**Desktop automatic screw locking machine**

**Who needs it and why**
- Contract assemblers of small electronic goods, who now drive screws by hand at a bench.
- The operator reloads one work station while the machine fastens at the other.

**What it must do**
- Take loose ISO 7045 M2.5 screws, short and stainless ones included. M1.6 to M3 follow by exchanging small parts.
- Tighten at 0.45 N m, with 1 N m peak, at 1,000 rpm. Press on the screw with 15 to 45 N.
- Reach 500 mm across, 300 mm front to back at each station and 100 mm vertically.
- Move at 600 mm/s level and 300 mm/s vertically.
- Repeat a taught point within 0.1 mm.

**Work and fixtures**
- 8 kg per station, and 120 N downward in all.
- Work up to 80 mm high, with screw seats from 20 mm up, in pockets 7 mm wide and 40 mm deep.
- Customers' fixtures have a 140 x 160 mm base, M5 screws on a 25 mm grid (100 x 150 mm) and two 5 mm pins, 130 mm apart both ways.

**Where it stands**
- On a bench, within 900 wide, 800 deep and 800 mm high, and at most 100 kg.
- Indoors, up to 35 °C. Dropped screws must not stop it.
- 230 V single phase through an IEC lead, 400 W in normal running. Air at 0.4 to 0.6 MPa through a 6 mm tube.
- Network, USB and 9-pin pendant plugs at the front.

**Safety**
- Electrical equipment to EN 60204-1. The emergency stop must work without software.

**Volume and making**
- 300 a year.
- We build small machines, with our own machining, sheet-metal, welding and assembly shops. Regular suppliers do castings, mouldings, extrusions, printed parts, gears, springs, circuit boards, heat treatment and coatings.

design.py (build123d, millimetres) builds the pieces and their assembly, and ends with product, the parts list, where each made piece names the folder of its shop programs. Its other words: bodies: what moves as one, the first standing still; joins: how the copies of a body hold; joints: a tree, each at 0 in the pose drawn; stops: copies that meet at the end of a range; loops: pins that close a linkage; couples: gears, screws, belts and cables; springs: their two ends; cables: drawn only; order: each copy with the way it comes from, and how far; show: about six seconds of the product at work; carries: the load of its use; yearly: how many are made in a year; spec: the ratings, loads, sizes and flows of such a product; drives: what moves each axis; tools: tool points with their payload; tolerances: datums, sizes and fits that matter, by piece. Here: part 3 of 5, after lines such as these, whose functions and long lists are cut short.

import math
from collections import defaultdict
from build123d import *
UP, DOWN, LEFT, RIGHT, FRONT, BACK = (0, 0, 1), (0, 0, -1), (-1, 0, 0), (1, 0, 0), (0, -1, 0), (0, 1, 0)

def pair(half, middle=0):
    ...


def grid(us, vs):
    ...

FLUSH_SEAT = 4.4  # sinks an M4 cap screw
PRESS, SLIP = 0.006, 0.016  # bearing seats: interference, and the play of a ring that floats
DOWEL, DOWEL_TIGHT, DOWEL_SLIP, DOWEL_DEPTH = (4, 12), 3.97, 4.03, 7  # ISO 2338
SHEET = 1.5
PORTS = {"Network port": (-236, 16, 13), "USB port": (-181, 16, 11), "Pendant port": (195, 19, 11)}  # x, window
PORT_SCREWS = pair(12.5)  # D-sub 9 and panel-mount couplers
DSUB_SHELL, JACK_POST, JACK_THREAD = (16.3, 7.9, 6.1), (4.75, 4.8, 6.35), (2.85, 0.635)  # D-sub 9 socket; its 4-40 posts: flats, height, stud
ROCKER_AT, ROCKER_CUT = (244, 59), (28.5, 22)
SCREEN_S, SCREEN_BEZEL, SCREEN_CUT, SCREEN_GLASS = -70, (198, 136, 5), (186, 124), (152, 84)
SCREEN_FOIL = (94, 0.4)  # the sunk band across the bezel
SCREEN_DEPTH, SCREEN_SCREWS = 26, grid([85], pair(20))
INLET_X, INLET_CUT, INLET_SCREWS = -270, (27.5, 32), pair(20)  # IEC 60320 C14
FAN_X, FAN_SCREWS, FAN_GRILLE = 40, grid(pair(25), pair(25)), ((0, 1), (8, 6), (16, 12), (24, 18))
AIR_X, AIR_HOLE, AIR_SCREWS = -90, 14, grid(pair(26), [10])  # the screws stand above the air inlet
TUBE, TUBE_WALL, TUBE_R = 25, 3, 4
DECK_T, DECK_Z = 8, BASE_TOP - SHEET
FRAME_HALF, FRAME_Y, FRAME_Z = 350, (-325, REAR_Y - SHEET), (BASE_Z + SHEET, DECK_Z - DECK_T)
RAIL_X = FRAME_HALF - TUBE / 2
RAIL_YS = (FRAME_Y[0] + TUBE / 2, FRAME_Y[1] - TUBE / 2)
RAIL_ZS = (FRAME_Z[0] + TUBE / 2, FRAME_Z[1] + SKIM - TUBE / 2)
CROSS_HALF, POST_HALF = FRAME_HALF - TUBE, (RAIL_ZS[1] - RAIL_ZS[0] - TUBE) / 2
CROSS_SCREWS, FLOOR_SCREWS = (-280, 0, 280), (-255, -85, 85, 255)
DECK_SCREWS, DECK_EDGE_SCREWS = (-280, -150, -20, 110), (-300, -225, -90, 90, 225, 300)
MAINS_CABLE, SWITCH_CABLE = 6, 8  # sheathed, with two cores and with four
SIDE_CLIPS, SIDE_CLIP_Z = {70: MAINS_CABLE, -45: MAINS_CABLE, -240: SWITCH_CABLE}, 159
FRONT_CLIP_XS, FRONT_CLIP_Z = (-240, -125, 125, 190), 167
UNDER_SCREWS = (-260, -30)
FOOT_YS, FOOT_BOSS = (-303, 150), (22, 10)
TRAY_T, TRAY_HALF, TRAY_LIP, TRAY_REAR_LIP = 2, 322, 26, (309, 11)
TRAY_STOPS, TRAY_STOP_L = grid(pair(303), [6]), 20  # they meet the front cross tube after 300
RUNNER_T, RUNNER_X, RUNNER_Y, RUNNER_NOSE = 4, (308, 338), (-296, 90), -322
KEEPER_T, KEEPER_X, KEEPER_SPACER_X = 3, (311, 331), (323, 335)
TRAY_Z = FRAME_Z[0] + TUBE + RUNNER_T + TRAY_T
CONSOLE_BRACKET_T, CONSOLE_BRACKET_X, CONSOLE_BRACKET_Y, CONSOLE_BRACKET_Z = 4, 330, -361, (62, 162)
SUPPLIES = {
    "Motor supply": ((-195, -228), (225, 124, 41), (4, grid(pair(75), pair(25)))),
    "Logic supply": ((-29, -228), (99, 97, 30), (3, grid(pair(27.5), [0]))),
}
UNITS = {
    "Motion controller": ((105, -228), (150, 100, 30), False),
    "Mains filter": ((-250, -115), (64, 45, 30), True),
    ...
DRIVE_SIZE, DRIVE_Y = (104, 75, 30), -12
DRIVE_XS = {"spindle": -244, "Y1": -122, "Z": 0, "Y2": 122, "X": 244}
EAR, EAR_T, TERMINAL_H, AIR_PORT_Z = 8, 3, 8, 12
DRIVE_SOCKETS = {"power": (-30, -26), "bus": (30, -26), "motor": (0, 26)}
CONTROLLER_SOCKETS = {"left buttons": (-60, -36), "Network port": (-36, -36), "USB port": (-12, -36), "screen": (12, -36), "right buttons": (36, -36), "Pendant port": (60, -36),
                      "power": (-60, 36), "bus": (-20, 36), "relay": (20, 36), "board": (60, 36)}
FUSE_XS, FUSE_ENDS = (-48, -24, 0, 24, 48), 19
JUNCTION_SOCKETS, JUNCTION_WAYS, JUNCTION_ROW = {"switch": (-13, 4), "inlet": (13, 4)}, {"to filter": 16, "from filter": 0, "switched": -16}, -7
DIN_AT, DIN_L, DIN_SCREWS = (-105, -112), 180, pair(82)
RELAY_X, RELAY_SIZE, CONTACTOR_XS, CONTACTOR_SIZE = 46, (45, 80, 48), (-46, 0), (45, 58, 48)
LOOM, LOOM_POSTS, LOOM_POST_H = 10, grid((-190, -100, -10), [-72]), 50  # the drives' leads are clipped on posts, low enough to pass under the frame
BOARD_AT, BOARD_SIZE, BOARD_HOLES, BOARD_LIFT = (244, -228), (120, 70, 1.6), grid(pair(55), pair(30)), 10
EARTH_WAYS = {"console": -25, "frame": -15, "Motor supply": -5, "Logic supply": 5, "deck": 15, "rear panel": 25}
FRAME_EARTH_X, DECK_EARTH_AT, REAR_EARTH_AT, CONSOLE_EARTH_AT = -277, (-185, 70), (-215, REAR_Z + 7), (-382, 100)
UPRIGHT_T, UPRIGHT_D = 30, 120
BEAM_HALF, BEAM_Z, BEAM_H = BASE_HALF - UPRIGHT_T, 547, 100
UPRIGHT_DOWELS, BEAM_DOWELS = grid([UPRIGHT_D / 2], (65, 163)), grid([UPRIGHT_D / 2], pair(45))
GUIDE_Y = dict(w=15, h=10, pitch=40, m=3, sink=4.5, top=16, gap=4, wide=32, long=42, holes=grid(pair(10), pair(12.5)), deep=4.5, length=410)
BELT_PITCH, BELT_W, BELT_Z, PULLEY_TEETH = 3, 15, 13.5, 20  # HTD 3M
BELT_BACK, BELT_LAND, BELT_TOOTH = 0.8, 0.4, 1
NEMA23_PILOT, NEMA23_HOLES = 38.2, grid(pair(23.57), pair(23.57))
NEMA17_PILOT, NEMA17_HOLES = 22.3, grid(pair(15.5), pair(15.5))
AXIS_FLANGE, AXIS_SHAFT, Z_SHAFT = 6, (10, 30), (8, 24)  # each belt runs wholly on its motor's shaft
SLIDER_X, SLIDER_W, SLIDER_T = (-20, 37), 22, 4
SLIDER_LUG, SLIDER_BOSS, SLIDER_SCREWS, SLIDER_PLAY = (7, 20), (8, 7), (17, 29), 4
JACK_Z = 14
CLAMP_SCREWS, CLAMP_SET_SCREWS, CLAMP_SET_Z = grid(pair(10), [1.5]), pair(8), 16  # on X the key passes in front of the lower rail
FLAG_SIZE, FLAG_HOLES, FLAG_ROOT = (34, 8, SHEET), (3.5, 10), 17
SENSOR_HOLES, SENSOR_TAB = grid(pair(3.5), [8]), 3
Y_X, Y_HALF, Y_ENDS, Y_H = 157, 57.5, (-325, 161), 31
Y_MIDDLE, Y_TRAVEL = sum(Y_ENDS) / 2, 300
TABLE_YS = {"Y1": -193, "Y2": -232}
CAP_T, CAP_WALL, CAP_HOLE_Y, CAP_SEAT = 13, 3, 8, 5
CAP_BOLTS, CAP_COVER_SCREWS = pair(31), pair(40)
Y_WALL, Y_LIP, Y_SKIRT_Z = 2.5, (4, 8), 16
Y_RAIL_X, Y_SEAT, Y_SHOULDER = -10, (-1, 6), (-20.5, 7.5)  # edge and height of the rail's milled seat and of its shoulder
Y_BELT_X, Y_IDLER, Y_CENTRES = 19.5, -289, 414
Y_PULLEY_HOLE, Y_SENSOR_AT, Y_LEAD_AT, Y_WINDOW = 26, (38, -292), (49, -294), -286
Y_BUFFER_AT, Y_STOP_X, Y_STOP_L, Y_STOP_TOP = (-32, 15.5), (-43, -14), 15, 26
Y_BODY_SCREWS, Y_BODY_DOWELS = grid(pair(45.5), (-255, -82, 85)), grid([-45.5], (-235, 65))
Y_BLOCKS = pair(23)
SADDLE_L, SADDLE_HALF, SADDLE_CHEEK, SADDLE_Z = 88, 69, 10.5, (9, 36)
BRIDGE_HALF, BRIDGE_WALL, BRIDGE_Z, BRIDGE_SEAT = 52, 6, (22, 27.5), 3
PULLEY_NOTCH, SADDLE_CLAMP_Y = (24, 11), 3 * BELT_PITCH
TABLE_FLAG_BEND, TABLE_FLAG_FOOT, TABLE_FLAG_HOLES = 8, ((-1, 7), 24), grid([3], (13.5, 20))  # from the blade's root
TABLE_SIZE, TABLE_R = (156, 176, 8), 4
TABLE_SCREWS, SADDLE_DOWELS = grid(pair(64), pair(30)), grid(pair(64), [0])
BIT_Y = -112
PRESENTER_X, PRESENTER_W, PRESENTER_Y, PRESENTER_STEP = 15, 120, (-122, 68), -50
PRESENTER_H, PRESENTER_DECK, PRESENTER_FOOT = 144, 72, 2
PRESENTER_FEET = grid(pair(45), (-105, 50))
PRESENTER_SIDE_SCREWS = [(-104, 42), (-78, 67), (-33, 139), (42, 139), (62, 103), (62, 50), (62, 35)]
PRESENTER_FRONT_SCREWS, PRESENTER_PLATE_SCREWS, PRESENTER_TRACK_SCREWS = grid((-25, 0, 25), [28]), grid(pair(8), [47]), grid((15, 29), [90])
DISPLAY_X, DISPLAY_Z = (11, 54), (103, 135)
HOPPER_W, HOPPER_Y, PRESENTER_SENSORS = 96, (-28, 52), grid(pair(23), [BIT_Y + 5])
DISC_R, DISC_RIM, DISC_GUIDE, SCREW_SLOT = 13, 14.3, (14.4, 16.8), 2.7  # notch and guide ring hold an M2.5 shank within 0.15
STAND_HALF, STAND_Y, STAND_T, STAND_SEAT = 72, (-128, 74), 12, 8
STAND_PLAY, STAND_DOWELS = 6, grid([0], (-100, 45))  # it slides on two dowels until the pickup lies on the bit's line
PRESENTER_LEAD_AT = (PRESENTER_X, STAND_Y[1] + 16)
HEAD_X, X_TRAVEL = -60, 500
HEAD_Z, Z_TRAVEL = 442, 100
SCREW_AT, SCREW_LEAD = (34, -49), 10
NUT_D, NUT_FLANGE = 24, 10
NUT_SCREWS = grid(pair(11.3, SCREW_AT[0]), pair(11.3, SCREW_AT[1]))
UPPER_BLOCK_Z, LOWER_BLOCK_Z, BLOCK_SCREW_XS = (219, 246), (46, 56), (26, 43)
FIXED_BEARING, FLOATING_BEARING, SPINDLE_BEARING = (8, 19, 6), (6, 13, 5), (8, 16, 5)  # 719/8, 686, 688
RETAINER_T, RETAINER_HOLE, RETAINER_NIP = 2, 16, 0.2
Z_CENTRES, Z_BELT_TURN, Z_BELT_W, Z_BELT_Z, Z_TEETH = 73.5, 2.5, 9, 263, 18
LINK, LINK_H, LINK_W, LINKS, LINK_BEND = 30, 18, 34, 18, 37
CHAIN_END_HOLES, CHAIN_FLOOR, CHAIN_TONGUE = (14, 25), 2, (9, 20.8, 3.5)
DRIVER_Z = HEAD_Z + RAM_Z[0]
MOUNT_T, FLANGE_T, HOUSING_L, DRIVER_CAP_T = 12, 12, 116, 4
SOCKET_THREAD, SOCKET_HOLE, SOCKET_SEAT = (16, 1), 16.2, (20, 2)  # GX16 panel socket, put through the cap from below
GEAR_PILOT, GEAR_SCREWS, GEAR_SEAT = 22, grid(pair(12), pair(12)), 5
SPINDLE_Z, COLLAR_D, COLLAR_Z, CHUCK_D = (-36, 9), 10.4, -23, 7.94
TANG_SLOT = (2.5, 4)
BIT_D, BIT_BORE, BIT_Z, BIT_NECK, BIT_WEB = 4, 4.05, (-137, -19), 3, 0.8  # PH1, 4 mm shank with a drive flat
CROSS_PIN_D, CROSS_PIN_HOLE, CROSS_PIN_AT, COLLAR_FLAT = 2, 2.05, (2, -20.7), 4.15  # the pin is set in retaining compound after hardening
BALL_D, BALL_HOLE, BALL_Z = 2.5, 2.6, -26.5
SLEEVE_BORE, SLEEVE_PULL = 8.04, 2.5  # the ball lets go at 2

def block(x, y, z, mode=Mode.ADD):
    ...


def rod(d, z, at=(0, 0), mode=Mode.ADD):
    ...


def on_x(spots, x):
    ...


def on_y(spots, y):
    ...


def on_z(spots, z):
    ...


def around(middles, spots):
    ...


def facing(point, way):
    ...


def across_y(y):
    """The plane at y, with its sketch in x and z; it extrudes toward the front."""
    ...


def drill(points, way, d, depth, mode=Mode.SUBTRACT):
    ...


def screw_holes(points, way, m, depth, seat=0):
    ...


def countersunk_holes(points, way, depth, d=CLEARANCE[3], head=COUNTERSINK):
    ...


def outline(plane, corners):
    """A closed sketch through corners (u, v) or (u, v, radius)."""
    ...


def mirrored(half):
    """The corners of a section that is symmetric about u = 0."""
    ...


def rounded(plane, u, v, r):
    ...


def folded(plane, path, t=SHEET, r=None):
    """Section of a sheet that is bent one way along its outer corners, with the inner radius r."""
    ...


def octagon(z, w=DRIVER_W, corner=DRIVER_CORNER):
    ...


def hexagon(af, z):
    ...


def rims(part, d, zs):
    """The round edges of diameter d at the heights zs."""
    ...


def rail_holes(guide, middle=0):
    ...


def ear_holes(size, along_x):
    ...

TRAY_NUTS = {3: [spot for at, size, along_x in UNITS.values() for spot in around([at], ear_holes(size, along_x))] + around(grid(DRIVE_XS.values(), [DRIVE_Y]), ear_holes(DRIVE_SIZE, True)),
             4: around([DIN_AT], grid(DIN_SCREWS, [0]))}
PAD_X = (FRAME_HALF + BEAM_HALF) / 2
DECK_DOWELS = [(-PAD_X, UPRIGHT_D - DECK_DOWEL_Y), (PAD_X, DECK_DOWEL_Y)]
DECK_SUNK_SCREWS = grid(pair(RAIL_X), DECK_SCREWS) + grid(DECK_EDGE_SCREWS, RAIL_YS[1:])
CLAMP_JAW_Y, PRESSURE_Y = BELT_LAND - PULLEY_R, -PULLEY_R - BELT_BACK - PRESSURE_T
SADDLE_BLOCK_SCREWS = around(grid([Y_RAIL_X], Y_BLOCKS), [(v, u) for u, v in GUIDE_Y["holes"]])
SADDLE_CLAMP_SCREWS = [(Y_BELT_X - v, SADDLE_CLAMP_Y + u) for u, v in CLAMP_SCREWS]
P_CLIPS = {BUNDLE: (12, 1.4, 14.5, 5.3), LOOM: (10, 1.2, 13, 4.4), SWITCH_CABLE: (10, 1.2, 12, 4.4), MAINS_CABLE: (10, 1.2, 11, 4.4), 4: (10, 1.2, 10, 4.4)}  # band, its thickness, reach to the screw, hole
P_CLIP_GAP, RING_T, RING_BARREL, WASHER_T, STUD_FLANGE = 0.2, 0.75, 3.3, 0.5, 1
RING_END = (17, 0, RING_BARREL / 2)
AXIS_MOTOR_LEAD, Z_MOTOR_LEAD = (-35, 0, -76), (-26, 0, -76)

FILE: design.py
def make_z_motor():
    with BuildPart() as motor:
        extrude(octagon(0, 42, 4), -48)
        rod(22, (0, 2))
        rod(Z_SHAFT[0] + 0.06, (-40, 2), mode=Mode.SUBTRACT)
        drill(on_z(NEMA17_HOLES, 0), DOWN, 3, 5)
    return motor.part


def make_z_brake():
    with BuildPart() as brake:
        rod(41, (-68, -48))
        extrude(octagon(-68, 42, 6), -16)  # encoder
        drill([Z_MOTOR_LEAD], RIGHT, 11, 6, Mode.ADD)
    return brake.part


def make_motor_shaft(d, out, inside):
    with BuildPart() as shaft:
        rod(d, (-inside, out))
        block((d / 2 - 0.5, d), pair(d), (5, out), Mode.SUBTRACT)
    return shaft.part


def toothed_wheel(teeth, width, flange):
    """About the middle of its belt."""
    r, half = teeth * BELT_PITCH / (2 * math.pi) - BELT_LAND, width / 2 + 0.5
    rod(2 * r, pair(half))
    with PolarLocations(r - 0.2, teeth, 90 + 180 / teeth):
        Cylinder(1, 2 * half, mode=Mode.SUBTRACT)
    for z in (-half - 1, half):
        rod(flange, (z, z + 1))


HUB_D, HUB_L = 18, 7


def hub_screw_z(width):
    return -width / 2 - 1.5 - HUB_L / 2


def make_pulley(teeth, width, flange, bore):
    with BuildPart() as pulley:
        toothed_wheel(teeth, width, flange)
        rod(HUB_D, pair(HUB_L / 2, hub_screw_z(width)))
        rod(bore, pair(2 * width), mode=Mode.SUBTRACT)
        for way in (RIGHT, BACK):
            drill([(0, 0, hub_screw_z(width))], way, 4, HUB_D)
    return pulley.part


IDLER_CORE = (SLIDER_BOSS[1], 21)


def make_idler():
    with BuildPart() as idler:
        toothed_wheel(PULLEY_TEETH, BELT_W, 22)
        rod(8.06, pair(BELT_W), mode=Mode.SUBTRACT)
        rod(11, (-BELT_W, IDLER_CORE[0] - BELT_Z), mode=Mode.SUBTRACT)
        rod(11, (IDLER_CORE[1] - BELT_Z - 0.2, BELT_W), mode=Mode.SUBTRACT)
    return idler.part


def make_belt(centres, teeth, width):
    arc = teeth * BELT_PITCH / 2
    r = arc / math.pi

    def along(s, depth):
        lap, s = divmod(s, centres + arc)
        turn = max(s - centres, 0) / r
        x, y = min(s, centres) + (r - depth) * math.sin(turn), (r - depth) * math.cos(turn)
        return (centres - x, -y) if lap else (x, y)

    tooth = ((-0.95, BELT_LAND), (0, BELT_LAND + BELT_TOOTH), (0.95, BELT_LAND))
    inside = [along((k + 0.5) * BELT_PITCH + u, depth) for k in range(round(2 * (centres + arc) / BELT_PITCH)) for u, depth in tooth]
    with BuildSketch() as back:
        with Locations((centres / 2, 0)):
            SlotCenterToCenter(centres, 2 * (r + BELT_BACK))
    with BuildPart() as belt:
        extrude(Pos(0, 0, -width / 2) * Face(back.wire(), [Wire.make_polygon(inside)]), width, dir=UP)
    return belt.part


BEARINGS_Z = UPPER_BLOCK_Z[1] - 2 * FIXED_BEARING[2]
FLOATING_Z = LOWER_BLOCK_Z[1] - FLOATING_BEARING[2] - 0.5
LOCK_RING, LOCK_THREAD_Z = RETAINER_T + 1, (UPPER_BLOCK_Z[1], UPPER_BLOCK_Z[1] + 10)


def make_ball_screw():
    top = Z_BELT_Z + 13
    with BuildPart() as screw:
        rod(FLOATING_BEARING[0] + PRESS, (FLOATING_Z, BEARINGS_Z))
        rod(6, (BEARINGS_Z, top))
        rod(FIXED_BEARING[0], (FLOATING_Z + FLOATING_BEARING[2], LOCK_THREAD_Z[1]))
        rod(FIXED_BEARING[0] + PRESS, (BEARINGS_Z, LOCK_THREAD_Z[0]))
        rod(11, (BEARINGS_Z - 4, BEARINGS_Z))
        rod(12, (LOWER_BLOCK_Z[1] + 1, BEARINGS_Z - 4))
        block((2.5, 6), pair(3), (LOCK_THREAD_Z[1] + 1, top), Mode.SUBTRACT)
    return screw.part


def make_ball_nut():
    with BuildPart() as nut:
        rod(40, (0, NUT_FLANGE))
        block(pair(15), pair(20), (0, NUT_FLANGE), Mode.INTERSECT)
        rod(NUT_D, (-30, 0))
        rod(12.1, (-30, NUT_FLANGE), mode=Mode.SUBTRACT)
        screw_holes([(x - SCREW_AT[0], y - SCREW_AT[1], 0) for x, y in NUT_SCREWS], UP, 4, NUT_FLANGE)
    return nut.part


GEAR_MOTOR_L = 92
MOTOR_PLUG_X, MOTOR_PLUG = 11.5, (5, 14, 6)


def motor_plug_outline(z, grip=0):
    (left, right), half = pair(MOTOR_PLUG[0] / 2 + grip, MOTOR_PLUG_X), MOTOR_PLUG[1] / 2
    return outline(Plane.XY.offset(z), [(left, -half), (right, -half), (right, half - 2), (right - 2, half), (left, half)])


def make_gear_motor():
    with BuildPart() as motor:
        rod(GEAR_PILOT - 0.03, (-2, 0))
        rod(42, (0, 30))  # planetary stage
        rod(40, (30, 78))
        rod(34, (78, GEAR_MOTOR_L))  # encoder
        rod(8.06, (-2, 20), mode=Mode.SUBTRACT)
        drill(on_z(GEAR_SCREWS, 0), UP, 3, 7)
        extrude(motor_plug_outline(GEAR_MOTOR_L), -4, mode=Mode.SUBTRACT)
    return motor.part


def make_gear_output():
    tang = SPINDLE_Z[1] - FLANGE_T
    with BuildPart() as shaft:
        rod(8, (tang - TANG_SLOT[1] + 0.5, 20))
        for side in pair(1):
            block(pair(4), (side * (TANG_SLOT[0] / 2 - 0.04), side * 4), (-FLANGE_T, tang + 0.5), Mode.SUBTRACT)
    return shaft.part


BALL_X = (SLEEVE_BORE - BALL_D) / 2 - 0.04


def make_bit():
    tip, top = BIT_Z
    with BuildPart() as bit:
        shank, neck = BIT_D / 2 - 0.01, BIT_NECK / 2
        revolve(outline(Plane.XZ, [(0, tip), (0.6, tip), (neck, tip + 1.8), (neck, -65), (shank, -62), (shank, top - 0.4), (shank - 0.4, top), (0, top)]), Axis.Z)
        with Locations((0, 0, BALL_Z)):
            Torus(BALL_X, BALL_D / 2 + 0.03, mode=Mode.SUBTRACT)
        block(pair(BIT_D), (CROSS_PIN_AT[0] - CROSS_PIN_D / 2 - 0.02, BIT_D), (top - 4, top), Mode.SUBTRACT)
        for x, y in grid(pair(1 + BIT_WEB / 2), pair(1 + BIT_WEB / 2)):
            block(pair(1, x), pair(1, y), (tip, tip + 3), Mode.SUBTRACT)
    return bit.part


def make_chain_link(pins=True, eyes=True):
    """Pins at the origin, eyes one pitch along x; it bends toward +z. An end link has only one of the two, a floor for screws and a tongue for a cable tie."""
    r, w, lap = LINK_H / 2, LINK_W / 2, 4
    with BuildPart() as link:
        for y, own, other, there in ((w - 2, 0, LINK, pins), (w, LINK, 0, eyes)):
            with BuildSketch(across_y(y)):
                with Locations((LINK / 2, 0)):
                    Rectangle(LINK - 2 * lap, LINK_H)
                with Locations((other, 0)):
                    Circle(r + 0.3, mode=Mode.SUBTRACT)
                if there:
                    with Locations((own, 0)):
                        Circle(r)
            extrude(amount=2)
        if pins:
            drill([(0, w - 2, 0)], BACK, 5, 1.6, Mode.ADD)
        if eyes:
            drill([(LINK, w - 2, 0)], BACK, 5.4, 2)
        if pins and eyes:
            block((2, LINK - 2), (0, w - 4), (-r, 1.7 - r))
            block((6, LINK - 6), (0, w - 4), (r - 1.7, r))
        else:
            block((2, LINK) if pins else (0, LINK - 2), (0, w - 4), (-r, CHAIN_FLOOR - r))
        mirror(about=Plane.XZ)
        if not (pins and eyes):
            countersunk_holes([(s if pins else LINK - s, 0, CHAIN_FLOOR - r) for s in CHAIN_END_HOLES], DOWN, CHAIN_FLOOR)
            (length, wide, t), end, way = CHAIN_TONGUE, LINK * pins, 1 if pins else -1
            block((end, end + way * 2), pair(wide / 2), (-r, CHAIN_FLOOR - r))
            block((end, end + way * length), pair(wide / 2), (CHAIN_FLOOR - r, CHAIN_FLOOR + t - r))
    return link.part


SENSOR_LEAD = (0, 13, SENSOR_TAB)


def make_home_switch():
    with BuildPart() as sensor:
        block(pair(6.5), pair(3.5), (0, 22))
        block(pair(6.5), (0, 15), (0, SENSOR_TAB))
        block(pair(2.5), pair(3.5), (13, 22), Mode.SUBTRACT)
        screw_holes(on_z(SENSOR_HOLES, 0), UP, 3, SENSOR_TAB)
    return sensor.part


SOCKET_Z, SOCKET_NUT, PLUG_Z, PLUG_H = (-12, 11.5), (18, 2), 5, 71  # heights from the socket's flange


def make_driver_socket():
    with BuildPart() as socket:
        rod(19, (-2.5, 0))
        rod(SOCKET_THREAD[0], (-7.5, SOCKET_Z[1]))
        rod(10, SOCKET_Z)  # solder cups
        rod(13.2, (0, SOCKET_Z[1]), mode=Mode.SUBTRACT)
    return socket.part


def make_motor_plug():
    with BuildPart() as plug:
        extrude(motor_plug_outline(GEAR_MOTOR_L - 4, 0.03), 4 + MOTOR_PLUG[2])
    return plug.part


def make_plug_ring():
    with BuildPart() as ring:
        rod(20, (0, 12))
        chamfer(rims(ring, 20, (0, 12)), 1)
        rod(SOCKET_THREAD[0], (0, 8), mode=Mode.SUBTRACT)
        rod(12.9, (0, 12), mode=Mode.SUBTRACT)
    return ring.part


def make_plug_body():
    with BuildPart() as plug:
        revolve(outline(Plane.XZ, [(0, 12), (7.5, 12), (7.5, 19), (9, 21), (7.5, 41), (5, 42), (5, 47), (6.2, 48), (5.8, 62), (4.5, 63), (4.2, PLUG_H), (0, PLUG_H)]), Axis.Z)
        rod(12.9, (1 - PLUG_Z, 12))
        rod(14.6, (SOCKET_Z[1] - PLUG_Z, 8))  # the ring draws this collar onto the socket
    return plug.part


# Screw presenter
def catch(place, length, width, mode=Mode.ADD):
    """The neck and barb by which a part of a bought unit clips into its case."""
    with Locations(place):
        block(pair(length / 2 - 0.6), pair(width / 2 - 0.6), (-1.5, 0), mode)
        block(pair(length / 2), pair(width / 2), (-3, -1.5), mode)


DISPLAY_CATCH = (Location((sum(DISPLAY_X) / 2, PRESENTER_STEP, sum(DISPLAY_Z) / 2), (90, 0, 0)), 38, 28)
LID_CATCH = (Pos(0, sum(HOPPER_Y) / 2, PRESENTER_H), HOPPER_W + 1.2, HOPPER_Y[1] - HOPPER_Y[0] + 1.2)


PRESENTER_THREADS = [(4, on_z(PRESENTER_FEET, -PRESENTER_FOOT), UP), (4, on_y(PRESENTER_FRONT_SCREWS, PRESENTER_Y[0]), BACK),
                     (3, on_y(PRESENTER_PLATE_SCREWS, PRESENTER_Y[0]) + on_y(PRESENTER_TRACK_SCREWS, PRESENTER_STEP), BACK),
                     *[(3, on_x(PRESENTER_SIDE_SCREWS, side * PRESENTER_W / 2), (-side, 0, 0)) for side in pair(1)]]


def make_presenter_housing():
    (front, rear), w = PRESENTER_Y, PRESENTER_W / 2
    side = [(front, 0), (rear, 0), (rear, PRESENTER_H, 8), (PRESENTER_STEP, PRESENTER_H, 4), (PRESENTER_STEP, PRESENTER_DECK), (front + 10, PRESENTER_DECK), (front, PRESENTER_DECK - 7)]
    with BuildPart() as housing:
        extrude(outline(Plane.YZ, side), w, both=True)
        block(pair(HOPPER_W / 2), HOPPER_Y, (PRESENTER_DECK - 10, PRESENTER_H), Mode.SUBTRACT)  # hopper
        block(pair(4), (PRESENTER_STEP, 0), (PRESENTER_DECK, PRESENTER_DECK + 7), Mode.SUBTRACT)
        block((8 - w, -10), (front, front + 2), (16, 17.5), Mode.SUBTRACT)
        block((w - 3, w), (-22, 26), (PRESENTER_H - 3, PRESENTER_H - 1), Mode.SUBTRACT)
        rod(6.06, (PRESENTER_DECK - 12, PRESENTER_DECK), (0, BIT_Y + DISC_R), Mode.SUBTRACT)
        drill(on_z(PRESENTER_FEET, 0), DOWN, 14, PRESENTER_FOOT, Mode.ADD)
        for m, points, way in PRESENTER_THREADS:
            drill(points, way, m, 9)
        rod(9.1, (PRESENTER_DECK - 12, PRESENTER_DECK - 7.9), (0, BIT_Y + DISC_R), Mode.SUBTRACT)
        for sizes in (DISPLAY_CATCH, LID_CATCH, *[(Pos(*spot, PRESENTER_DECK), 8, 6) for spot in PRESENTER_SENSORS]):
            catch(*sizes, Mode.SUBTRACT)
    return housing.part


def make_presenter_lid():
    with BuildPart() as lid:
        extrude(rounded(Plane.XY.offset(PRESENTER_H), pair(PRESENTER_W / 2 - 8), (PRESENTER_STEP + 18, PRESENTER_Y[1] - 12), 3), 2)
        block(pair(28), (20, 40), (PRESENTER_H, PRESENTER_H + 4))
        catch(*LID_CATCH)
    return lid.part


def make_presenter_display():
    with BuildPart() as display:
        block(DISPLAY_X, (PRESENTER_STEP - 2, PRESENTER_STEP), DISPLAY_Z)
        catch(*DISPLAY_CATCH)
        block((17, 46), (PRESENTER_STEP - 2, PRESENTER_STEP - 0.5), (117, 132), Mode.SUBTRACT)
        drill(on_y(grid((20, 32, 44), [109]), PRESENTER_STEP), FRONT, 5, 2.5, Mode.ADD)
    return display.part


def make_presenter_track():
    y, z, disc = PRESENTER_STEP, PRESENTER_DECK, (0, BIT_Y + DISC_R)
    with BuildPart() as track:
        block(pair(3.5), (disc[1], 40), (z, z + 3))
        rod(2 * DISC_GUIDE[1], (z, z + 3), disc)
        rod(2 * DISC_GUIDE[0], (z, z + 3), disc, Mode.SUBTRACT)
        block((-4, 8), (y - 10, y), (z + 7, z + 25))  # gate and holding plate
        block((8, 36), (y - 4, y), (z + 13, z + 23))
        block((3.5, 28), (y - 8, y), (z, z + 13))
        block(pair(SCREW_SLOT / 2), (disc[1], 40), (z + 0.5, z + 3), Mode.SUBTRACT)
        screw_holes(on_y(PRESENTER_TRACK_SCREWS, y), FRONT, 3, 4)
        drill(on_z(grid((-1, 5), [y - 5]), z + 25), UP, 4.5, 3, Mode.ADD)
    return track.part


def make_presenter_front_plate():
    y = PRESENTER_Y[0]
    with BuildPart() as plate:
        block(pair(14.5), (y - 2, y), (40, PRESENTER_DECK - 2))
        block(pair(9), (y - 4, y), (55, PRESENTER_DECK - 1))
        screw_holes(on_y(PRESENTER_PLATE_SCREWS, y), FRONT, 3, 2)
    return plate.part


def make_presenter_sensor():
    with BuildPart() as sensor:
        block(pair(6), pair(5), (0, 7))
        rod(4, (7, 8))
        catch(Location(), 8, 6)
    return sensor.part

def make_separator_disc():
    with BuildPart() as disc:
        rod(2 * DISC_RIM, (0.1, 3))
        rod(6, (-12, 1))
        rod(9, (-12, -8))
        with PolarLocations(DISC_R + 1, 4):
            Box(SCREW_SLOT + 2, SCREW_SLOT, 8, mode=Mode.SUBTRACT)
    return disc.part


# Controls; z = 0 is the panel's face
def make_touch_screen():
    (w, h, t), (cut_w, cut_h) = SCREEN_BEZEL, SCREEN_CUT
    with BuildPart() as screen:
        extrude(rounded(Plane.XY, pair(w / 2), pair(h / 2), 4), t)
        chamfer(screen.edges().group_by(Axis.Z)[-1], 1)
        extrude(rounded(Plane.XY, pair(cut_w / 2 - 0.5), pair(cut_h / 2 - 0.5), 3), -SCREEN_DEPTH)
        block(pair(SCREEN_GLASS[0] / 2), pair(SCREEN_GLASS[1] / 2), (t - 2, t), Mode.SUBTRACT)
        block(pair(w / 2), pair(SCREEN_FOIL[0] / 2), (t - SCREEN_FOIL[1], t), Mode.SUBTRACT)
        drill(on_z(mirrored(SCREEN_SCREWS), -SCREEN_DEPTH), UP, 3, 7)
    return screen.part


def make_screen_glass():
    with BuildPart() as glass:
        block(pair(SCREEN_GLASS[0] / 2), pair(SCREEN_GLASS[1] / 2), (SCREEN_BEZEL[2] - 2, SCREEN_BEZEL[2] - 0.8))
    return glass.part


def make_screen_clamp():
    x, z = SCREEN_CUT[0] / 2 + 4, -SCREEN_DEPTH - SHEET
    with BuildPart() as clamp:
        extrude(folded(Plane.XZ, [(x - 18, z), (x, z), (x, -SHEET)]), 28, both=True)
        screw_holes(on_z(SCREEN_SCREWS, z), UP, 3, SHEET)
    return clamp.part


BUTTON_DEPTH = 34


def make_push_button():
    with BuildPart() as button:
        rod(22, (0, 2))
        chamfer(rims(button, 22, [2]), 1.2)
        rod(16, (1, 2), mode=Mode.SUBTRACT)
        rod(14.5, (0, 2.3))
        rod(19, (-16, 0))
        rod(17, (-28, -16))
        block(pair(6), pair(2), (-BUTTON_DEPTH, -28))
    return button.part


def make_stop_body():
    with BuildPart() as body:
        rod(23, (0, 9))
        rod(16, (-12, 0))
        block(pair(5.5), pair(5.5), (-BUTTON_DEPTH, -12))
    return body.part


def make_stop_head():
    with BuildPart() as head:
        revolve(outline(Plane.XZ, [(0, 9), (10, 9), (10, 15), (14, 17), (14, 23, 2), (0, 24.5)]), Axis.Z)
    return head.part


ROCKER_DEPTH, PORT_DEPTH = 26, 22


def make_rocker_body():
    w, h = ROCKER_CUT[0] / 2 - 0.1, ROCKER_CUT[1] / 2 - 0.1
    with BuildPart() as body:
        block(pair(15.5), pair(12.5), (0, 2.2))
        block(pair(w), pair(h), (-17, 0))
        block(pair(10), pair(6), (-ROCKER_DEPTH, -17))
        extrude(outline(Plane.XZ, mirrored([(w + 0.5, -SHEET), (w, -8)])), 4, both=True)  # catches
        block(pair(11), pair(9), (-2, 2.2), Mode.SUBTRACT)
        for side in pair(1):
            block(pair(0.6, side * (w - 1.5)), pair(h), (-14, -0.5), Mode.SUBTRACT)
    return body.part


def make_rocker():
    with BuildPart() as rocker:
        extrude(outline(Plane.XZ, [(-10.8, -2), (10.8, -2), (10.8, 6), (0, 3.5), (-10.8, 3)]), 8.8, both=True)
    return rocker.part


def make_port(name):
    _, w, h = PORTS[name]
    with BuildPart() as port:
        block(pair(16), pair(7), (-SHEET - 6, -SHEET))
        block(pair(w / 2 - 0.3), pair(h / 2 - 0.3), (-PORT_DEPTH, 1))
        block(pair(w / 2 - 1.8), pair(h / 2 - 1.8), (-8, 1), Mode.SUBTRACT)
        block(pair(w / 2 - 2.6), (0, h / 2 - 3), (-8, 0))
        drill(on_z(grid(PORT_SCREWS, [0]), -SHEET), DOWN, 3, 6)
    return port.part


def make_pendant_port():
    w, h, proud = DSUB_SHELL
    with BuildPart() as port:
        block(pair(15.4), pair(6.25), (-SHEET - 6, -SHEET))
        extrude(outline(Plane.XY.offset(-PORT_DEPTH), mirrored([(w / 2 - 1, -h / 2, 2.5), (w / 2 + 0.4, h / 2, 2.5)])), PORT_DEPTH - SHEET + proud)
        drill([(1.37 * k, 1.42 * (-1) ** k, proud - SHEET) for k in range(-4, 5)], DOWN, 1.1, 5)
        drill(on_z(grid(PORT_SCREWS, [0]), -SHEET), DOWN, JACK_THREAD[0], 6)
    return port.part


def make_jack_post():
    af, h, stud = JACK_POST
    with BuildPart() as post:
        extrude(hexagon(af, 0), h)
        rod(JACK_THREAD[0], (-stud, 0))
        rod(JACK_THREAD[0], (1, h), mode=Mode.SUBTRACT)
    return post.part


INLET_DEPTH, FAN_T = 30, 25
BOOT_L, BOOT_WALL, BOOT_STRETCH = 48, 1.8, 1.6


def make_boot(size, start, *holes):
    """Stretched over the back of a mains part; the cable's sheath ends inside it."""
    u, v = [(s - BOOT_STRETCH) / 2 for s in size]
    with BuildPart() as boot:
        block(pair(u + BOOT_WALL), pair(v + BOOT_WALL), (-BOOT_L, -start))
        block(pair(u), pair(v), (BOOT_WALL - BOOT_L, 0), Mode.SUBTRACT)
        for y, d in holes:
            rod(d, (-BOOT_L, 0), (0, y), Mode.SUBTRACT)
    return boot.part


def make_mains_inlet():
    with BuildPart() as inlet:
        extrude(outline(Plane.XY, mirrored([(15.5, -18), (25, -5, 3), (25, 5, 3), (15.5, 18)])), 3)
        extrude(rounded(Plane.XY, pair(INLET_CUT[0] / 2 - 0.2), pair(INLET_CUT[1] / 2 - 0.2), 2), -24)
        block(pair(12), (-3, 13), (-14, 3), Mode.SUBTRACT)
        block(pair(11), (-14, -6), (2, 3), Mode.SUBTRACT)  # fuse drawer
        for x, y in ((-7, 3), (0, 7), (7, 3)):
            block(pair(1, x), pair(2, y), (-INLET_DEPTH, 0))
        screw_holes(on_z(grid(INLET_SCREWS, [0]), 0), UP, 3, 3)
    return inlet.part


def make_fan_frame():
    with BuildPart() as frame:
        extrude(rounded(Plane.XY, pair(30), pair(30), 4), FAN_T)
        rod(57, (0, FAN_T), mode=Mode.SUBTRACT)
        rod(31, (0, 3))
        block(pair(29), pair(1.5), (0, 3))
        block(pair(1.5), pair(29), (0, 3))
        screw_holes(on_z(FAN_SCREWS, 0), UP, 3, FAN_T)
    return frame.part


def make_fan_rotor():
    with BuildPart() as rotor:
        rod(31, (3, FAN_T - 2))
        with PolarLocations(20, 7), Locations((0, 0, 13)):
            Box(12, 1, 18, rotation=(40, 0, 0))
    return rotor.part


# Electrics and air parts
def case(size, along_x):
    length, w, h = size
    block(pair(length / 2), pair(w / 2), (0, h))
    block(pair(length / 2 + EAR if along_x else EAR), pair(EAR if along_x else w / 2 + EAR), (0, EAR_T))
    screw_holes(on_z(ear_holes(size, along_x), 0), UP, 4, EAR_T)


def plug_outline(at, z, grip=0):
    return outline(Plane.XY.offset(z), around([at], [(-8, -5 - grip), (8, -5 - grip), (8, 3), (6, 5 + grip), (-8, 5 + grip)]))


def make_terminal_plug():
    with BuildPart() as plug:
        extrude(plug_outline((0, 0), -5, 0.03), 5 + TERMINAL_H)
    return plug.part


SUPPLY_TERMINALS, STRIP_INSET, FILTER_TERMINALS, FILTER_ENDS = (-36, -24, -12, 12, 24, 36), 8, pair(10), 26


def make_terminal_strip(poles):
    """Shrouded: no finger reaches its screws."""
    with BuildPart() as terminals:
        block(pair(6), pair(poles[-1] + 6), (0, TERMINAL_H + 4))
        drill(on_z(grid([0], poles), TERMINAL_H), UP, 4.8, 4)
        catch(Location(), 8, 2 * poles[-1] + 8)
    return terminals.part


def make_supply(name):
    _, (length, w, h), (m, spots) = SUPPLIES[name]
    with BuildPart() as supply:
        block(pair(length / 2), pair(w / 2), (0, h))
        drill(on_z(spots, 0), UP, m, m + 1.5)
        catch(Pos(length / 2 - STRIP_INSET, 0, h), 8, 80, Mode.SUBTRACT)
        for x in range(int(8 - length / 2), int(length / 2 - 24), 12):
            block((x, x + 5), pair(w / 2 - 12), (h - 1, h), Mode.SUBTRACT)
    return supply.part


def make_motion_controller():
    _, size, along_x = UNITS["Motion controller"]
    with BuildPart() as unit:
        case(size, along_x)
        for at in CONTROLLER_SOCKETS.values():
            extrude(plug_outline(at, size[2]), -5, mode=Mode.SUBTRACT)
    return unit.part


def make_drive():
    with BuildPart() as unit:
        case(DRIVE_SIZE, True)
        for at in DRIVE_SOCKETS.values():
            extrude(plug_outline(at, DRIVE_SIZE[2]), -5, mode=Mode.SUBTRACT)
        for y in (-12, -4, 4, 12):
            block(pair(44), pair(2, y), pair(3, DRIVE_SIZE[2]), Mode.SUBTRACT)
    return unit.part


def make_mains_filter():
    _, size, along_x = UNITS["Mains filter"]
    with BuildPart() as unit:
        case(size, along_x)
        for x in pair(FILTER_ENDS):
            catch(Pos(x, 0, size[2]), 8, 28, Mode.SUBTRACT)
    return unit.part


AIR_PORT = 30


def make_air_unit(name):
    _, size, along_x = UNITS[name]
    with BuildPart() as unit:
        case(size, along_x)
        drill([(-AIR_PORT, 0, AIR_PORT_Z)], RIGHT, 11, 2 * AIR_PORT, Mode.ADD)
        drill([(-AIR_PORT, 0, AIR_PORT_Z)], RIGHT, 4, 2 * AIR_PORT)
        rod(14, (size[2], size[2] + TERMINAL_H))
    return unit.part


def make_air_regulator():
    with BuildPart() as unit:
        block(pair(32), pair(14), (0, 3))
        block(pair(20), pair(18), (3, 43))
        drill([(0, 18, 23)], BACK, 28, 30, Mode.ADD)  # knob
        drill([(0, -18, 23)], FRONT, 32, 58, Mode.ADD)  # bowl
        drill([(20, 0, 23)], RIGHT, 13, 18, Mode.ADD)  # inlet for a 6 mm tube
        rod(34, (43, 56))  # gauge
        rod(12, (-14, 0))
        rod(4, (-14, 25), mode=Mode.SUBTRACT)
        drill([(0, 0, 23)], RIGHT, 6, 38)
        screw_holes(on_z(AIR_SCREWS, 0), UP, 3, 3)
    return unit.part


FITTING_L = 16


def make_hose_fitting():
    with BuildPart() as fitting:
        rod(5, (-4, 0))
        extrude(hexagon(9, 0), FITTING_L - 4)
        rod(8, (FITTING_L - 4, FITTING_L))
        rod(2.5, (-4, FITTING_L), mode=Mode.SUBTRACT)
        rod(4, (3, FITTING_L), mode=Mode.SUBTRACT)
    return fitting.part


DIN_H = 7.5


def make_din_rail():  # EN 60715, 35 x 7.5
    with BuildPart() as rail:
        extrude(outline(Plane.YZ, mirrored([(13.5, 0), (13.5, DIN_H - 1), (17.5, DIN_H - 1), (17.5, DIN_H), (12.5, DIN_H), (12.5, 1)])), DIN_L / 2, both=True)
        screw_holes(on_z(grid(DIN_SCREWS, [0]), 0), UP, 4, 1)
    return rail.part


def make_din_unit(length, w, h):
    with BuildPart() as relay:
        block(pair(length / 2), pair(w / 2), (4.5, h))
        block(pair(length / 2), pair(w / 4), (h, h + 10))
        block(pair(length / 2), pair(17.5), (DIN_H - 1, DIN_H), Mode.SUBTRACT)
        block(pair(length / 2), pair(16), (0, DIN_H), Mode.SUBTRACT)
    return relay.part


def make_mains_junction():
    _, size, along_x = UNITS["Mains junction"]
    with BuildPart() as junction:
        case(size, along_x)
        block(pair(size[0] / 2), pair(4, JUNCTION_ROW), (size[2], size[2] + TERMINAL_H))
        for at in JUNCTION_SOCKETS.values():
            extrude(plug_outline(at, size[2]), -5, mode=Mode.SUBTRACT)
    return junction.part


def make_fuse_block():
    _, size, along_x = UNITS["Fuse block"]
    with BuildPart() as fuses:
        case(size, along_x)
        for y in pair(FUSE_ENDS):
            block(pair(size[0] / 2), pair(6, y), (size[2], size[2] + TERMINAL_H))
        for x in FUSE_XS:
            block(pair(2.5, x), pair(9.5), (size[2], size[2] + TERMINAL_H))
    return fuses.part


def make_earth_bar():
    _, size, along_x = UNITS["Earth bar"]
    with BuildPart() as bar:
        case(size, along_x)
        drill(on_z(grid(EARTH_WAYS.values(), [0]), size[2]), UP, 7, TERMINAL_H, Mode.ADD)
    return bar.part


def make_earth_lug():
    barrel = (6.2, 0, RING_BARREL / 2)
    with BuildPart() as lug:
        rod(8, (0, RING_T))
        block((0, 6.8), pair(1.4), (0, RING_T))
        rod(4.3, (0, RING_T), mode=Mode.SUBTRACT)
        drill([barrel], RIGHT, RING_BARREL, 4.8, Mode.ADD)
        drill([barrel], RIGHT, RING_BARREL - 2 * RING_T, 4.8)
    return lug.part


def make_lug_sleeve():
    with BuildPart() as sleeve:
        drill([RING_END], LEFT, 4.3, 10, Mode.ADD)
        drill([RING_END], LEFT, RING_BARREL + 0.06, 10)
    return sleeve.part


# Assembly: each call below gives copies their place, their body and their step in the order
places, bodies, order, joins, joints, couples = defaultdict(list), defaultdict(list, frame=[]), [], [], [], []
HERE = Location()
DECK, TRAY, BEAM = Pos(0, 0, DECK_Z), Pos(0, 0, TRAY_Z), Pos(0, 0, BEAM_Z)
HEAD, DRIVER = Pos(HEAD_X, 0, HEAD_Z), Pos(HEAD_X, BIT_Y, DRIVER_Z)
MODULES = {"Y1": Pos(-Y_X, 0, DECK_Z), "Y2": Pos(Y_X, 0, DECK_Z)}


def turned(point, x, z):
    return Location(Plane(point, x_dir=x, z_dir=z))


def sided(side, z):
    """A flat piece that is turned over for the left side."""
    return turned((0, 0, z), (side, 0, 0), (0, 0, side))


def at(frame, point=(0, 0, 0)):
    return tuple((frame * Pos(*point)).position)


def toward(frame, way):
    return tuple(Vector(at(frame, way)) - frame.position)


def lay(piece, place, body="frame"):
    places[piece].append(place)
    bodies[body].append(f"{piece}-{len(places[piece])}")
    return bodies[body][-1]


def step(names, way, steps=order, travel=40, **more):
    steps.append({"put": list(names), **({"from": way, "travel": travel} if way else {}), **more})
    return names


def fit(piece, place, way=UP, body="frame", steps=order, travel=40, **more):
    return step([lay(piece, place, body)], way, steps, travel, **more)[0]


def fit_unit(pieces, place, way=UP, body="frame", steps=order, travel=40):
    return step([lay(piece, place, body) for piece in pieces], way, steps, travel)


def fit_group(name, steps, way, travel, into=order, **more):
    into.append({"group": name, "steps": steps})
    step([f"@{name}"], way, into, travel, **more)


def screw(piece, frame, points, head, body="frame", steps=order, reach=None):
    """Screws whose heads look along head; reach is the way from there out of a nook."""
    length, way = float(piece.rpartition("x")[2]) + 2, toward(frame, head)
    names = [lay(piece, frame * facing(p, head), body) for p in points]
    return step(names, None, steps, path=[tuple(Vector(way) * (length + 5)), reach]) if reach else step(names, way, steps, length)


def join(how, first, *others):
    joins.extend([first, other, how] for other in others)


def dowels(host, frame, points, out, body="frame", steps=order, sunk=DOWEL[1] / 2):
    join("press", host, *step([lay("Dowel pin", frame * facing(p, out) * Pos(0, 0, -sunk), body) for p in points], toward(frame, out), steps))


def sheet_nuts(piece, host, frame, points, out, body="frame", steps=order):
    join("crimp" if piece == "Rivet nut" else "press", host, *step([lay(piece, frame * facing(p, out), body) for p in points], toward(frame, out), steps, 15))


def joint(name, kind, on, moves, point, axis, **more):
    joints.append({"name": name, "type": kind, "on": on, "moves": moves, "at": point, "axis": axis, **more})


def guide(name, g, frame, rail_screw, blocks, body="frame", steps=order):
    """A rail along the frame's x; then its blocks, (x, body), run on from the far end."""
    fit(f"{name} rail", frame, toward(frame, UP), body, steps)
    screw(rail_screw, frame, on_z(grid(rail_holes(g), [0]), g["h"] - g["sink"]), UP, body, steps)
    return [fit(f"{name} block", frame * Pos(x, 0, 0), None, carrier, steps, path=[toward(frame, (g["length"] / 2 - x + g["long"] / 2 + 0.5, 0, 0)), toward(frame, (0, 0, 40))]) for x, carrier in blocks]


def pulley(piece, place, shaft, width, body, steps, way=UP):
    name = fit(piece, place, toward(place, way), body, steps, 30)
    screw("Set screw M4x4", place, [(shaft / 2 - 0.5 + 4, 0, hub_screw_z(width))], RIGHT, body, steps)
    screw("Set screw M4x4", place, [(0, shaft / 2 + 4, hub_screw_z(width))], BACK, body, steps)
    return name


motors, leads, pulleys, plugs, sensors, earths = {}, {}, {}, {}, {}, {}


def belt_motor(axis, frame, centres, steps, turn=0):
    seat, unit = frame * Location((centres, 0, -DECK_T), (0, 0, turn)), []
    leads[axis] = at(seat, AXIS_MOTOR_LEAD)
    motors[axis] = step([lay("Axis motor", seat), lay("Axis motor shaft", seat, f"{axis} rotor")], None, unit)
    pulleys[axis] = pulley("Drive pulley", seat * Pos(0, 0, DECK_T + BELT_Z), AXIS_SHAFT[0], BELT_W, f"{axis} rotor", unit)
    fit_group(f"{axis} motor", unit, toward(frame, DOWN), 60, steps)
    screw("Cap screw M4x12", seat, on_z(NEMA23_HOLES, -AXIS_FLANGE), DOWN, steps=steps)
    joint(f"{axis} motor", "hinge", "frame", f"{axis} rotor", at(seat), toward(frame, UP))


def belt_drive(axis, frame, clamp_x, carrier, steps):
    out, unit, seat = toward(frame, UP), [], frame * Pos(clamp_x, 0, 0)
    fit("Tensioner", frame, out, steps=steps)
    screw("Cap screw M4x10", frame, on_z(grid(SLIDER_SCREWS, [0]), SLIDER_T), UP, steps=steps)
    idler, _ = step([lay("Idler pulley", frame * Pos(0, 0, BELT_Z), f"{axis} idler"), lay("Idler bearing core", frame * Pos(0, 0, IDLER_CORE[0]))], out, steps)
    screw("Button screw M5x20", frame, [(0, 0, IDLER_CORE[1])], UP, steps=steps)
    belt = fit(f"{axis[0]} belt", frame * Pos(0, 0, BELT_Z), None, steps=steps, in_place="wound")  # endless, and laid over the pulleys while the idler is slack
    clamp = fit("Belt clamp", seat, None, carrier, unit)
    fit("Pressure plate", seat * Pos(0, PRESSURE_Y, 0), toward(frame, DOWN), carrier, unit)
    fit_group(f"{axis} belt clamp", unit, out, 40, steps)
    screw("Set screw M4x6", seat, on_y(grid(CLAMP_SET_SCREWS, [CLAMP_SET_Z]), PRESSURE_Y - 6), FRONT, carrier, steps)
    joint(f"{axis} idler", "hinge", "frame", f"{axis} idler", at(frame, (0, 0, BELT_Z)), out)
    couples.append({"follows": f"{axis} motor", "drive": axis, "ratio": 360 / (PULLEY_TEETH * BELT_PITCH), "between": [clamp, pulleys[axis]], "belt": belt})
    couples.append({"follows": f"{axis} idler", "drive": f"{axis} motor", "ratio": 1, "between": [idler, pulleys[axis]], "belt": belt})


def home_switch(axis, place, body="frame", steps=order, fastener="Button screw M3x8"):
    fit("Home switch", place, toward(place, UP), body, steps, 10)
    screw(fastener, place, on_z(SENSOR_HOLES, SENSOR_TAB), UP, body, steps)
    sensors[axis] = at(place, SENSOR_LEAD)


def home_flag(place, body, steps=order):
    fit("Home flag", place, toward(place, UP), body, steps, 10)
    screw("Button screw M3x6", place, on_z(grid(FLAG_HOLES, [0]), SHEET), UP, body, steps)


def earth_ring(name, place, steps):
    fit_unit(["Earth lug", "Earth lug sleeve"], place, toward(place, UP), steps=steps, travel=15)
    earths[name] = at(place, RING_END)


def earth_rings(stud, turns, steps=order):
    top = stud * Pos(0, 0, STUD_FLANGE + len(turns) * RING_T)
    fit("Stud shim", stud, toward(stud, UP), steps=steps, travel=15)
    for k, (name, turn) in enumerate(turns.items()):
        earth_ring(name, stud * Location((0, 0, STUD_FLANGE + k * RING_T), (0, 0, turn)), steps)
    fit("Toothed lock washer", top, toward(stud, UP), steps=steps, travel=15)
    fit("Nut M4", top * Pos(0, 0, WASHER_T), toward(stud, UP), steps=steps, travel=15)


def cable_clip(piece, d, place, fastener, body="frame", steps=order):
    """Gives the middle of what it holds."""
    _, t, reach, _ = P_CLIPS[d]
    fit(piece, place * Pos(-reach, 0, 0), toward(place, UP), body, steps, 15)
    screw(fastener, place, [(0, 0, 2 * t + P_CLIP_GAP)], UP, body, steps)
    return at(place, (-reach, 0, d / 2 + t))


def cable_tie(piece, place, anchor, body="frame"):
    join("tie", fit(piece, place, None, body, in_place="tied"), anchor)


# The frame is MIG welded in a jig, the tray's guides in short stitches and the earth stud by capacitor discharge. Then the deck's seat and both pads are milled and their dowel holes reamed,
# so that deck and gantry share one machined datum; it is coated as one, with these faces, threads and earth points masked
def weld(piece, place, way, *to, steps=order):
    name = fit(piece, place, way, steps=steps)
    join("weld", name, *to)
    return name


FRAME_STUD = turned((FRAME_EARTH_X, RAIL_YS[1], FRAME_Z[0] + TUBE), FRONT, UP)
first = fit("Cross tube", turned((0, RAIL_YS[0], RAIL_ZS[0]), LEFT, UP), None)
bottoms = [weld("Bottom tube", Pos(s * RAIL_X, 0, RAIL_ZS[0]), (s, 0, 0), first) for s in pair(1)]
lower_rear = weld("Cross tube", Pos(0, RAIL_YS[1], RAIL_ZS[0]), UP, *bottoms)
weld("Earth stud", FRAME_STUD, UP, lower_rear)
tops, pads = [], []
for s, bottom in zip(pair(1), bottoms):
    for y in FOOT_YS:
        weld("Foot boss", Pos(s * RAIL_X, y, FRAME_Z[0]), DOWN, bottom)
    runner = weld("Tray runner", sided(s, FRAME_Z[0] + TUBE + RUNNER_T / 2), UP, bottom, first)
    spacer = weld("Tray spacer", sided(s, TRAY_Z - TRAY_T + KEEPER_T / 2), UP, runner)
    weld("Tray keeper", sided(s, TRAY_Z - TRAY_T + 1.5 * KEEPER_T), UP, spacer)
    post = weld("Frame post", Pos(s * RAIL_X, RAIL_YS[0], sum(RAIL_ZS) / 2), UP, bottom)
    tops.append(weld("Top tube", Pos(s * RAIL_X, 0, RAIL_ZS[1]), UP, post))
    pads.append(weld("Upright pad", turned((s * PAD_X, UPRIGHT_D * (s < 0), 0), (s, 0, 0), UP), (s, 0, 0), bottom, tops[-1]))
    weld("Console bracket", sided(s, sum(CONSOLE_BRACKET_Z) / 2), FRONT, post)
upper_front, upper_rear = [weld("Upper cross tube", Pos(0, y, RAIL_ZS[1]), UP, *tops) for y in RAIL_YS]
for s, pad, bottom, top, spot in zip(pair(1), pads, bottoms, tops, DECK_DOWELS):
    dowels(pad, HERE, on_z([spot], FRAME_Z[1]), UP)
    dowels(pad, HERE, on_x(UPRIGHT_DOWELS, s * BEAM_HALF), (s, 0, 0))
    sheet_nuts("Rivet nut", top, HERE, on_z(grid([s * RAIL_X], DECK_SCREWS), FRAME_Z[1]), UP)
    sheet_nuts("Rivet nut", bottom, HERE, on_z(grid([s * RAIL_X], UNDER_SCREWS), FRAME_Z[0]), DOWN)
for tube, y in zip((first, lower_rear), RAIL_YS):
    sheet_nuts("Rivet nut", tube, HERE, on_z(grid(FLOOR_SCREWS, [y]), FRAME_Z[0]), DOWN)
for tube, z in zip((lower_rear, upper_rear), RAIL_ZS):
    sheet_nuts("Rivet nut", tube, HERE, on_y(grid(CROSS_SCREWS, [z]), FRAME_Y[1]), BACK)
sheet_nuts("Rivet nut", first, HERE, on_y(grid(CROSS_SCREWS, RAIL_ZS[:1]), FRAME_Y[0]), FRONT)
for tube, y in zip((upper_front, upper_rear), RAIL_YS):
    sheet_nuts("Rivet nut", tube, HERE, on_z(grid(DECK_EDGE_SCREWS, [y]), FRAME_Z[1]), UP)
sheet_nuts("Rivet nut", tops[0], HERE, on_x(grid(SIDE_CLIPS, [SIDE_CLIP_Z]), -CROSS_HALF), RIGHT)
sheet_nuts("Rivet nut", upper_front, HERE, on_y(grid(FRONT_CLIP_XS, [FRONT_CLIP_Z]), FRAME_Y[0]), FRONT)
earth_rings(FRAME_STUD, {"frame": 0})
MAINS_CLIPS = {MAINS_CABLE: "Mains cable clip", SWITCH_CABLE: "Switch cable clip"}
side_clips = [cable_clip(MAINS_CLIPS[d], d, turned((-CROSS_HALF, y, SIDE_CLIP_Z), UP, RIGHT), "Button screw M4x12") for y, d in SIDE_CLIPS.items()]
front_clips = [cable_clip(MAINS_CLIPS[SWITCH_CABLE], SWITCH_CABLE, turned((x, FRAME_Y[0], FRONT_CLIP_Z), UP, FRONT), "Button screw M4x12") for x in FRONT_CLIP_XS]

# Electrics tray, built and wired on the bench
tray = []
drawer = fit("Electrics tray", TRAY, None, steps=tray)
for m, spots in TRAY_NUTS.items():
    sheet_nuts(f"Clinch nut M{m}", drawer, TRAY, on_z(spots, -TRAY_T), DOWN, steps=tray)
sheet_nuts("Clinch nut M4", drawer, TRAY, on_z(TRAY_STOPS, 0), UP, steps=tray)


def tray_unit(piece, middle, size, along_x, label=None, sockets={}):
    place = TRAY * Pos(*middle, 0)
    name = lay(piece, place)
    step([name, *[lay(f"{piece} terminals", place * Pos(x, 0, size[2])) for x in pair(FILTER_ENDS) if piece == "Mains filter"]], UP, tray)
    screw("Button screw M3x8", place, on_z(ear_holes(size, along_x), EAR_T), UP, steps=tray)
    if sockets:
        join("press", name, *step([lay("Terminal plug", place * Pos(*spot, size[2])) for spot in sockets.values()], UP, tray))
        plugs.update({(label, use): at(place, (*spot, size[2] + TERMINAL_H)) for use, spot in sockets.items()})


DIN, BOARD = TRAY * Pos(*DIN_AT, 0), TRAY * Pos(*BOARD_AT, BOARD_LIFT)
din_rail = fit("DIN rail", DIN, steps=tray)
for piece, x in zip(("Contactor", "Contactor", "Safety relay"), (*CONTACTOR_XS, RELAY_X)):
    join("clamp", fit(piece, DIN * Pos(x, 0, 0), None, steps=tray, path=[((DIN_L + RELAY_SIZE[0]) / 2 - x + 1, 0, 0), (0, 0, 70)]), din_rail)
screw("Button screw M4x6", DIN, on_z(grid(DIN_SCREWS, [0]), 1), UP, steps=tray)
for piece, (middle, size, (m, spots)) in SUPPLIES.items():
    place = TRAY * Pos(*middle, 0)
    step([lay(piece, place), lay(f"{piece} terminals", place * Pos(size[0] / 2 - STRIP_INSET, 0, size[2]))], UP, tray)
    screw(f"Button screw M{m}x{m + TRAY_T}", place, on_z(spots, -TRAY_T), DOWN, steps=tray)
for piece, layout in UNITS.items():
    tray_unit(piece, *layout, *{"Motion controller": ("controller", CONTROLLER_SOCKETS), "Mains junction": ("mains", JUNCTION_SOCKETS)}.get(piece, ()))
for axis, x in DRIVE_XS.items():
    tray_unit("Spindle servo drive" if axis == "spindle" else "Stepper drive", (x, DRIVE_Y), DRIVE_SIZE, True, axis, DRIVE_SOCKETS)
step([lay("Board standoff", BOARD * Pos(*spot, -BOARD_LIFT)) for spot in BOARD_HOLES], UP, tray)
screw("Button screw M3x6", BOARD, on_z(BOARD_HOLES, -BOARD_LIFT - TRAY_T), DOWN, steps=tray)
fit("Interface board", BOARD, steps=tray)
screw("Button screw M3x6", BOARD, on_z(BOARD_HOLES, BOARD_SIZE[2]), UP, steps=tray)
step([lay("Loom post", TRAY * Pos(*spot, 0)) for spot in LOOM_POSTS], UP, tray)
screw("Button screw M4x8", TRAY, on_z(LOOM_POSTS, -TRAY_T), DOWN, steps=tray)
loom_clips = [cable_clip("Loom clip", LOOM, TRAY * turned((*spot, LOOM_POST_H), FRONT, UP), "Button screw M4x8", steps=tray) for spot in LOOM_POSTS]

# Deck with the Y motors under it
Y_DRIVES = {axis: module * turned((Y_BELT_X, Y_IDLER, 0), BACK, UP) for axis, module in MODULES.items()}
unit = []
deck, DECK_EARTH = fit("Deck", DECK, None, steps=unit), DECK * turned((*DECK_EARTH_AT, -DECK_T - WASHER_T), LEFT, DOWN)
for spot in [*around(grid(pair(Y_X), [0]), [Y_LEAD_AT]), PRESENTER_LEAD_AT]:
    join("snap", fit("Lead bush", DECK * Pos(*spot, 0), steps=unit), deck)
fit("Toothed lock washer", DECK_EARTH * Pos(0, 0, -WASHER_T), DOWN, steps=unit)
earth_ring("deck", DECK_EARTH, unit)
screw("Button screw M4x8", DECK_EARTH, [(0, 0, RING_T)], UP, steps=unit)
for axis, frame in Y_DRIVES.items():
    belt_motor(axis, frame, Y_CENTRES, unit)
fit_group("deck", unit, UP, 120)
screw("Cap screw M4x16", DECK, on_z(DECK_SUNK_SCREWS, -FLUSH_SEAT), UP)
screw("Button screw M4x20", DECK, on_z(grid(DECK_EDGE_SCREWS, RAIL_YS[:1]), 0), UP)

# Y modules
for axis, module in MODULES.items():
    y, table = TABLE_YS[axis], f"{axis} table"
    saddle = module * Pos(0, y, 0)
    dowels(deck, module, on_z(Y_BODY_DOWELS, 0), UP, sunk=DECK_T)
    fit("Y body", module)
    screw("Cap screw M4x10", module, on_z(Y_BODY_SCREWS, Y_WALL), UP)
    guide("Y", GUIDE_Y, module * turned((Y_RAIL_X, Y_MIDDLE, Y_SEAT[1]), BACK, UP), "Cap screw M3x10", [(y + s - Y_MIDDLE, table) for s in Y_BLOCKS])
    belt_drive(axis, Y_DRIVES[axis], y + SADDLE_CLAMP_Y - Y_IDLER, table, order)
    home_switch(axis, module * turned((*Y_SENSOR_AT, 0), LEFT, UP))
    unit = []
    dowels(fit("Saddle", saddle, None, table, unit), saddle, on_z(SADDLE_DOWELS, SADDLE_Z[1]), UP, table, unit)
    flag = saddle * Pos(Y_SENSOR_AT[0], -SADDLE_L / 2, BRIDGE_Z[0])
    fit("Table flag", flag, DOWN, table, unit, 20)
    screw("Button screw M3x6", flag, on_z(TABLE_FLAG_HOLES, -SHEET), DOWN, table, unit)
    fit_group(f"{axis} saddle", unit, UP, 40)
    screw("Cap screw M3x6", saddle, on_z(SADDLE_BLOCK_SCREWS, BRIDGE_Z[1] - BRIDGE_SEAT), UP, table)
    screw("Cap screw M3x8", saddle, on_z(SADDLE_CLAMP_SCREWS, BRIDGE_Z[1] - BRIDGE_SEAT), UP, table)
    for end, s, label in zip(Y_ENDS, (1, -1), ("front", "rear")):
        cap, inward, unit = module * turned((0, end, 0), (s, 0, 0), UP), (0, s, 0), []
        fit("Y end cap", cap, None, steps=unit)
        fit("Y stop block", module * Pos(0, end + s * (CAP_T + Y_STOP_L / 2), 0), inward, steps=unit)
        screw("Button screw M4x20", module, [(-Y_BELT_X, end, JACK_Z)], (0, -s, 0), steps=unit)
        fit("Rubber buffer", module * facing(on_y([Y_BUFFER_AT], end + s * (CAP_T + Y_STOP_L))[0], inward), inward, steps=unit)
        fit_group(f"{axis} {label} cap", unit, (0, -s, 0), 50)
        screw("Cap screw M4x30", cap, on_z(grid(CAP_BOLTS, [CAP_HOLE_Y]), Y_H - Y_WALL - CAP_SEAT), UP)
    screw("Button screw M4x20", module, [(Y_BELT_X, Y_ENDS[0], JACK_Z)], FRONT)
    fit("Y cover", module * Pos(0, Y_MIDDLE, 0))
    screw("Countersunk screw M3x8", module, on_z(grid(CAP_COVER_SCREWS, (Y_ENDS[0] + CAP_HOLE_Y, Y_ENDS[1] - CAP_HOLE_Y)), Y_H), UP)
    fit("Table", saddle * Pos(0, 0, SADDLE_Z[1]), UP, table)
    screw("Cap screw M4x10", saddle, on_z(TABLE_SCREWS, SADDLE_Z[1] + TABLE_SIZE[2] - FLUSH_SEAT), UP, table)
    joint(axis, "slide", "frame", table, at(saddle, (Y_RAIL_X, 0, BELT_Z)), BACK, range=pair(Y_TRAVEL / 2, Y_MIDDLE - y))

STAND = DECK * Pos(PRESENTER_X, 0, 0)
PRESENTER = STAND * Pos(0, 0, STAND_T + PRESENTER_FOOT)
DISC, unit = PRESENTER * Pos(0, BIT_Y + DISC_R, PRESENTER_DECK), []
parts = [lay(f"Presenter {part}", PRESENTER) for part in ("housing", "lid", "display", "track", "front plate")]
parts += [lay("Presenter sensor", PRESENTER * Pos(*spot, PRESENTER_DECK)) for spot in PRESENTER_SENSORS]
step([*parts, lay("Separator disc", DISC, "separator")], None, unit)
screw("Button screw M4x8", PRESENTER, on_y(PRESENTER_FRONT_SCREWS, PRESENTER_Y[0]), FRONT, steps=unit)
screw("Button screw M3x8", PRESENTER, on_y(PRESENTER_PLATE_SCREWS, PRESENTER_Y[0] - 2) + on_y(PRESENTER_TRACK_SCREWS, PRESENTER_STEP - 4), FRONT, steps=unit)
for s in pair(1):
    screw("Button screw M3x6", PRESENTER, on_x(PRESENTER_SIDE_SCREWS, s * PRESENTER_W / 2), (s, 0, 0), steps=unit)
fit("Presenter stand", STAND, DOWN, steps=unit)
screw("Cap screw M4x10", STAND, on_z(PRESENTER_FEET, STAND_SEAT), DOWN, steps=unit)
dowels(deck, STAND, on_z(STAND_DOWELS, 0), UP, sunk=DECK_T)
fit_group("presenter", unit, UP, 60)
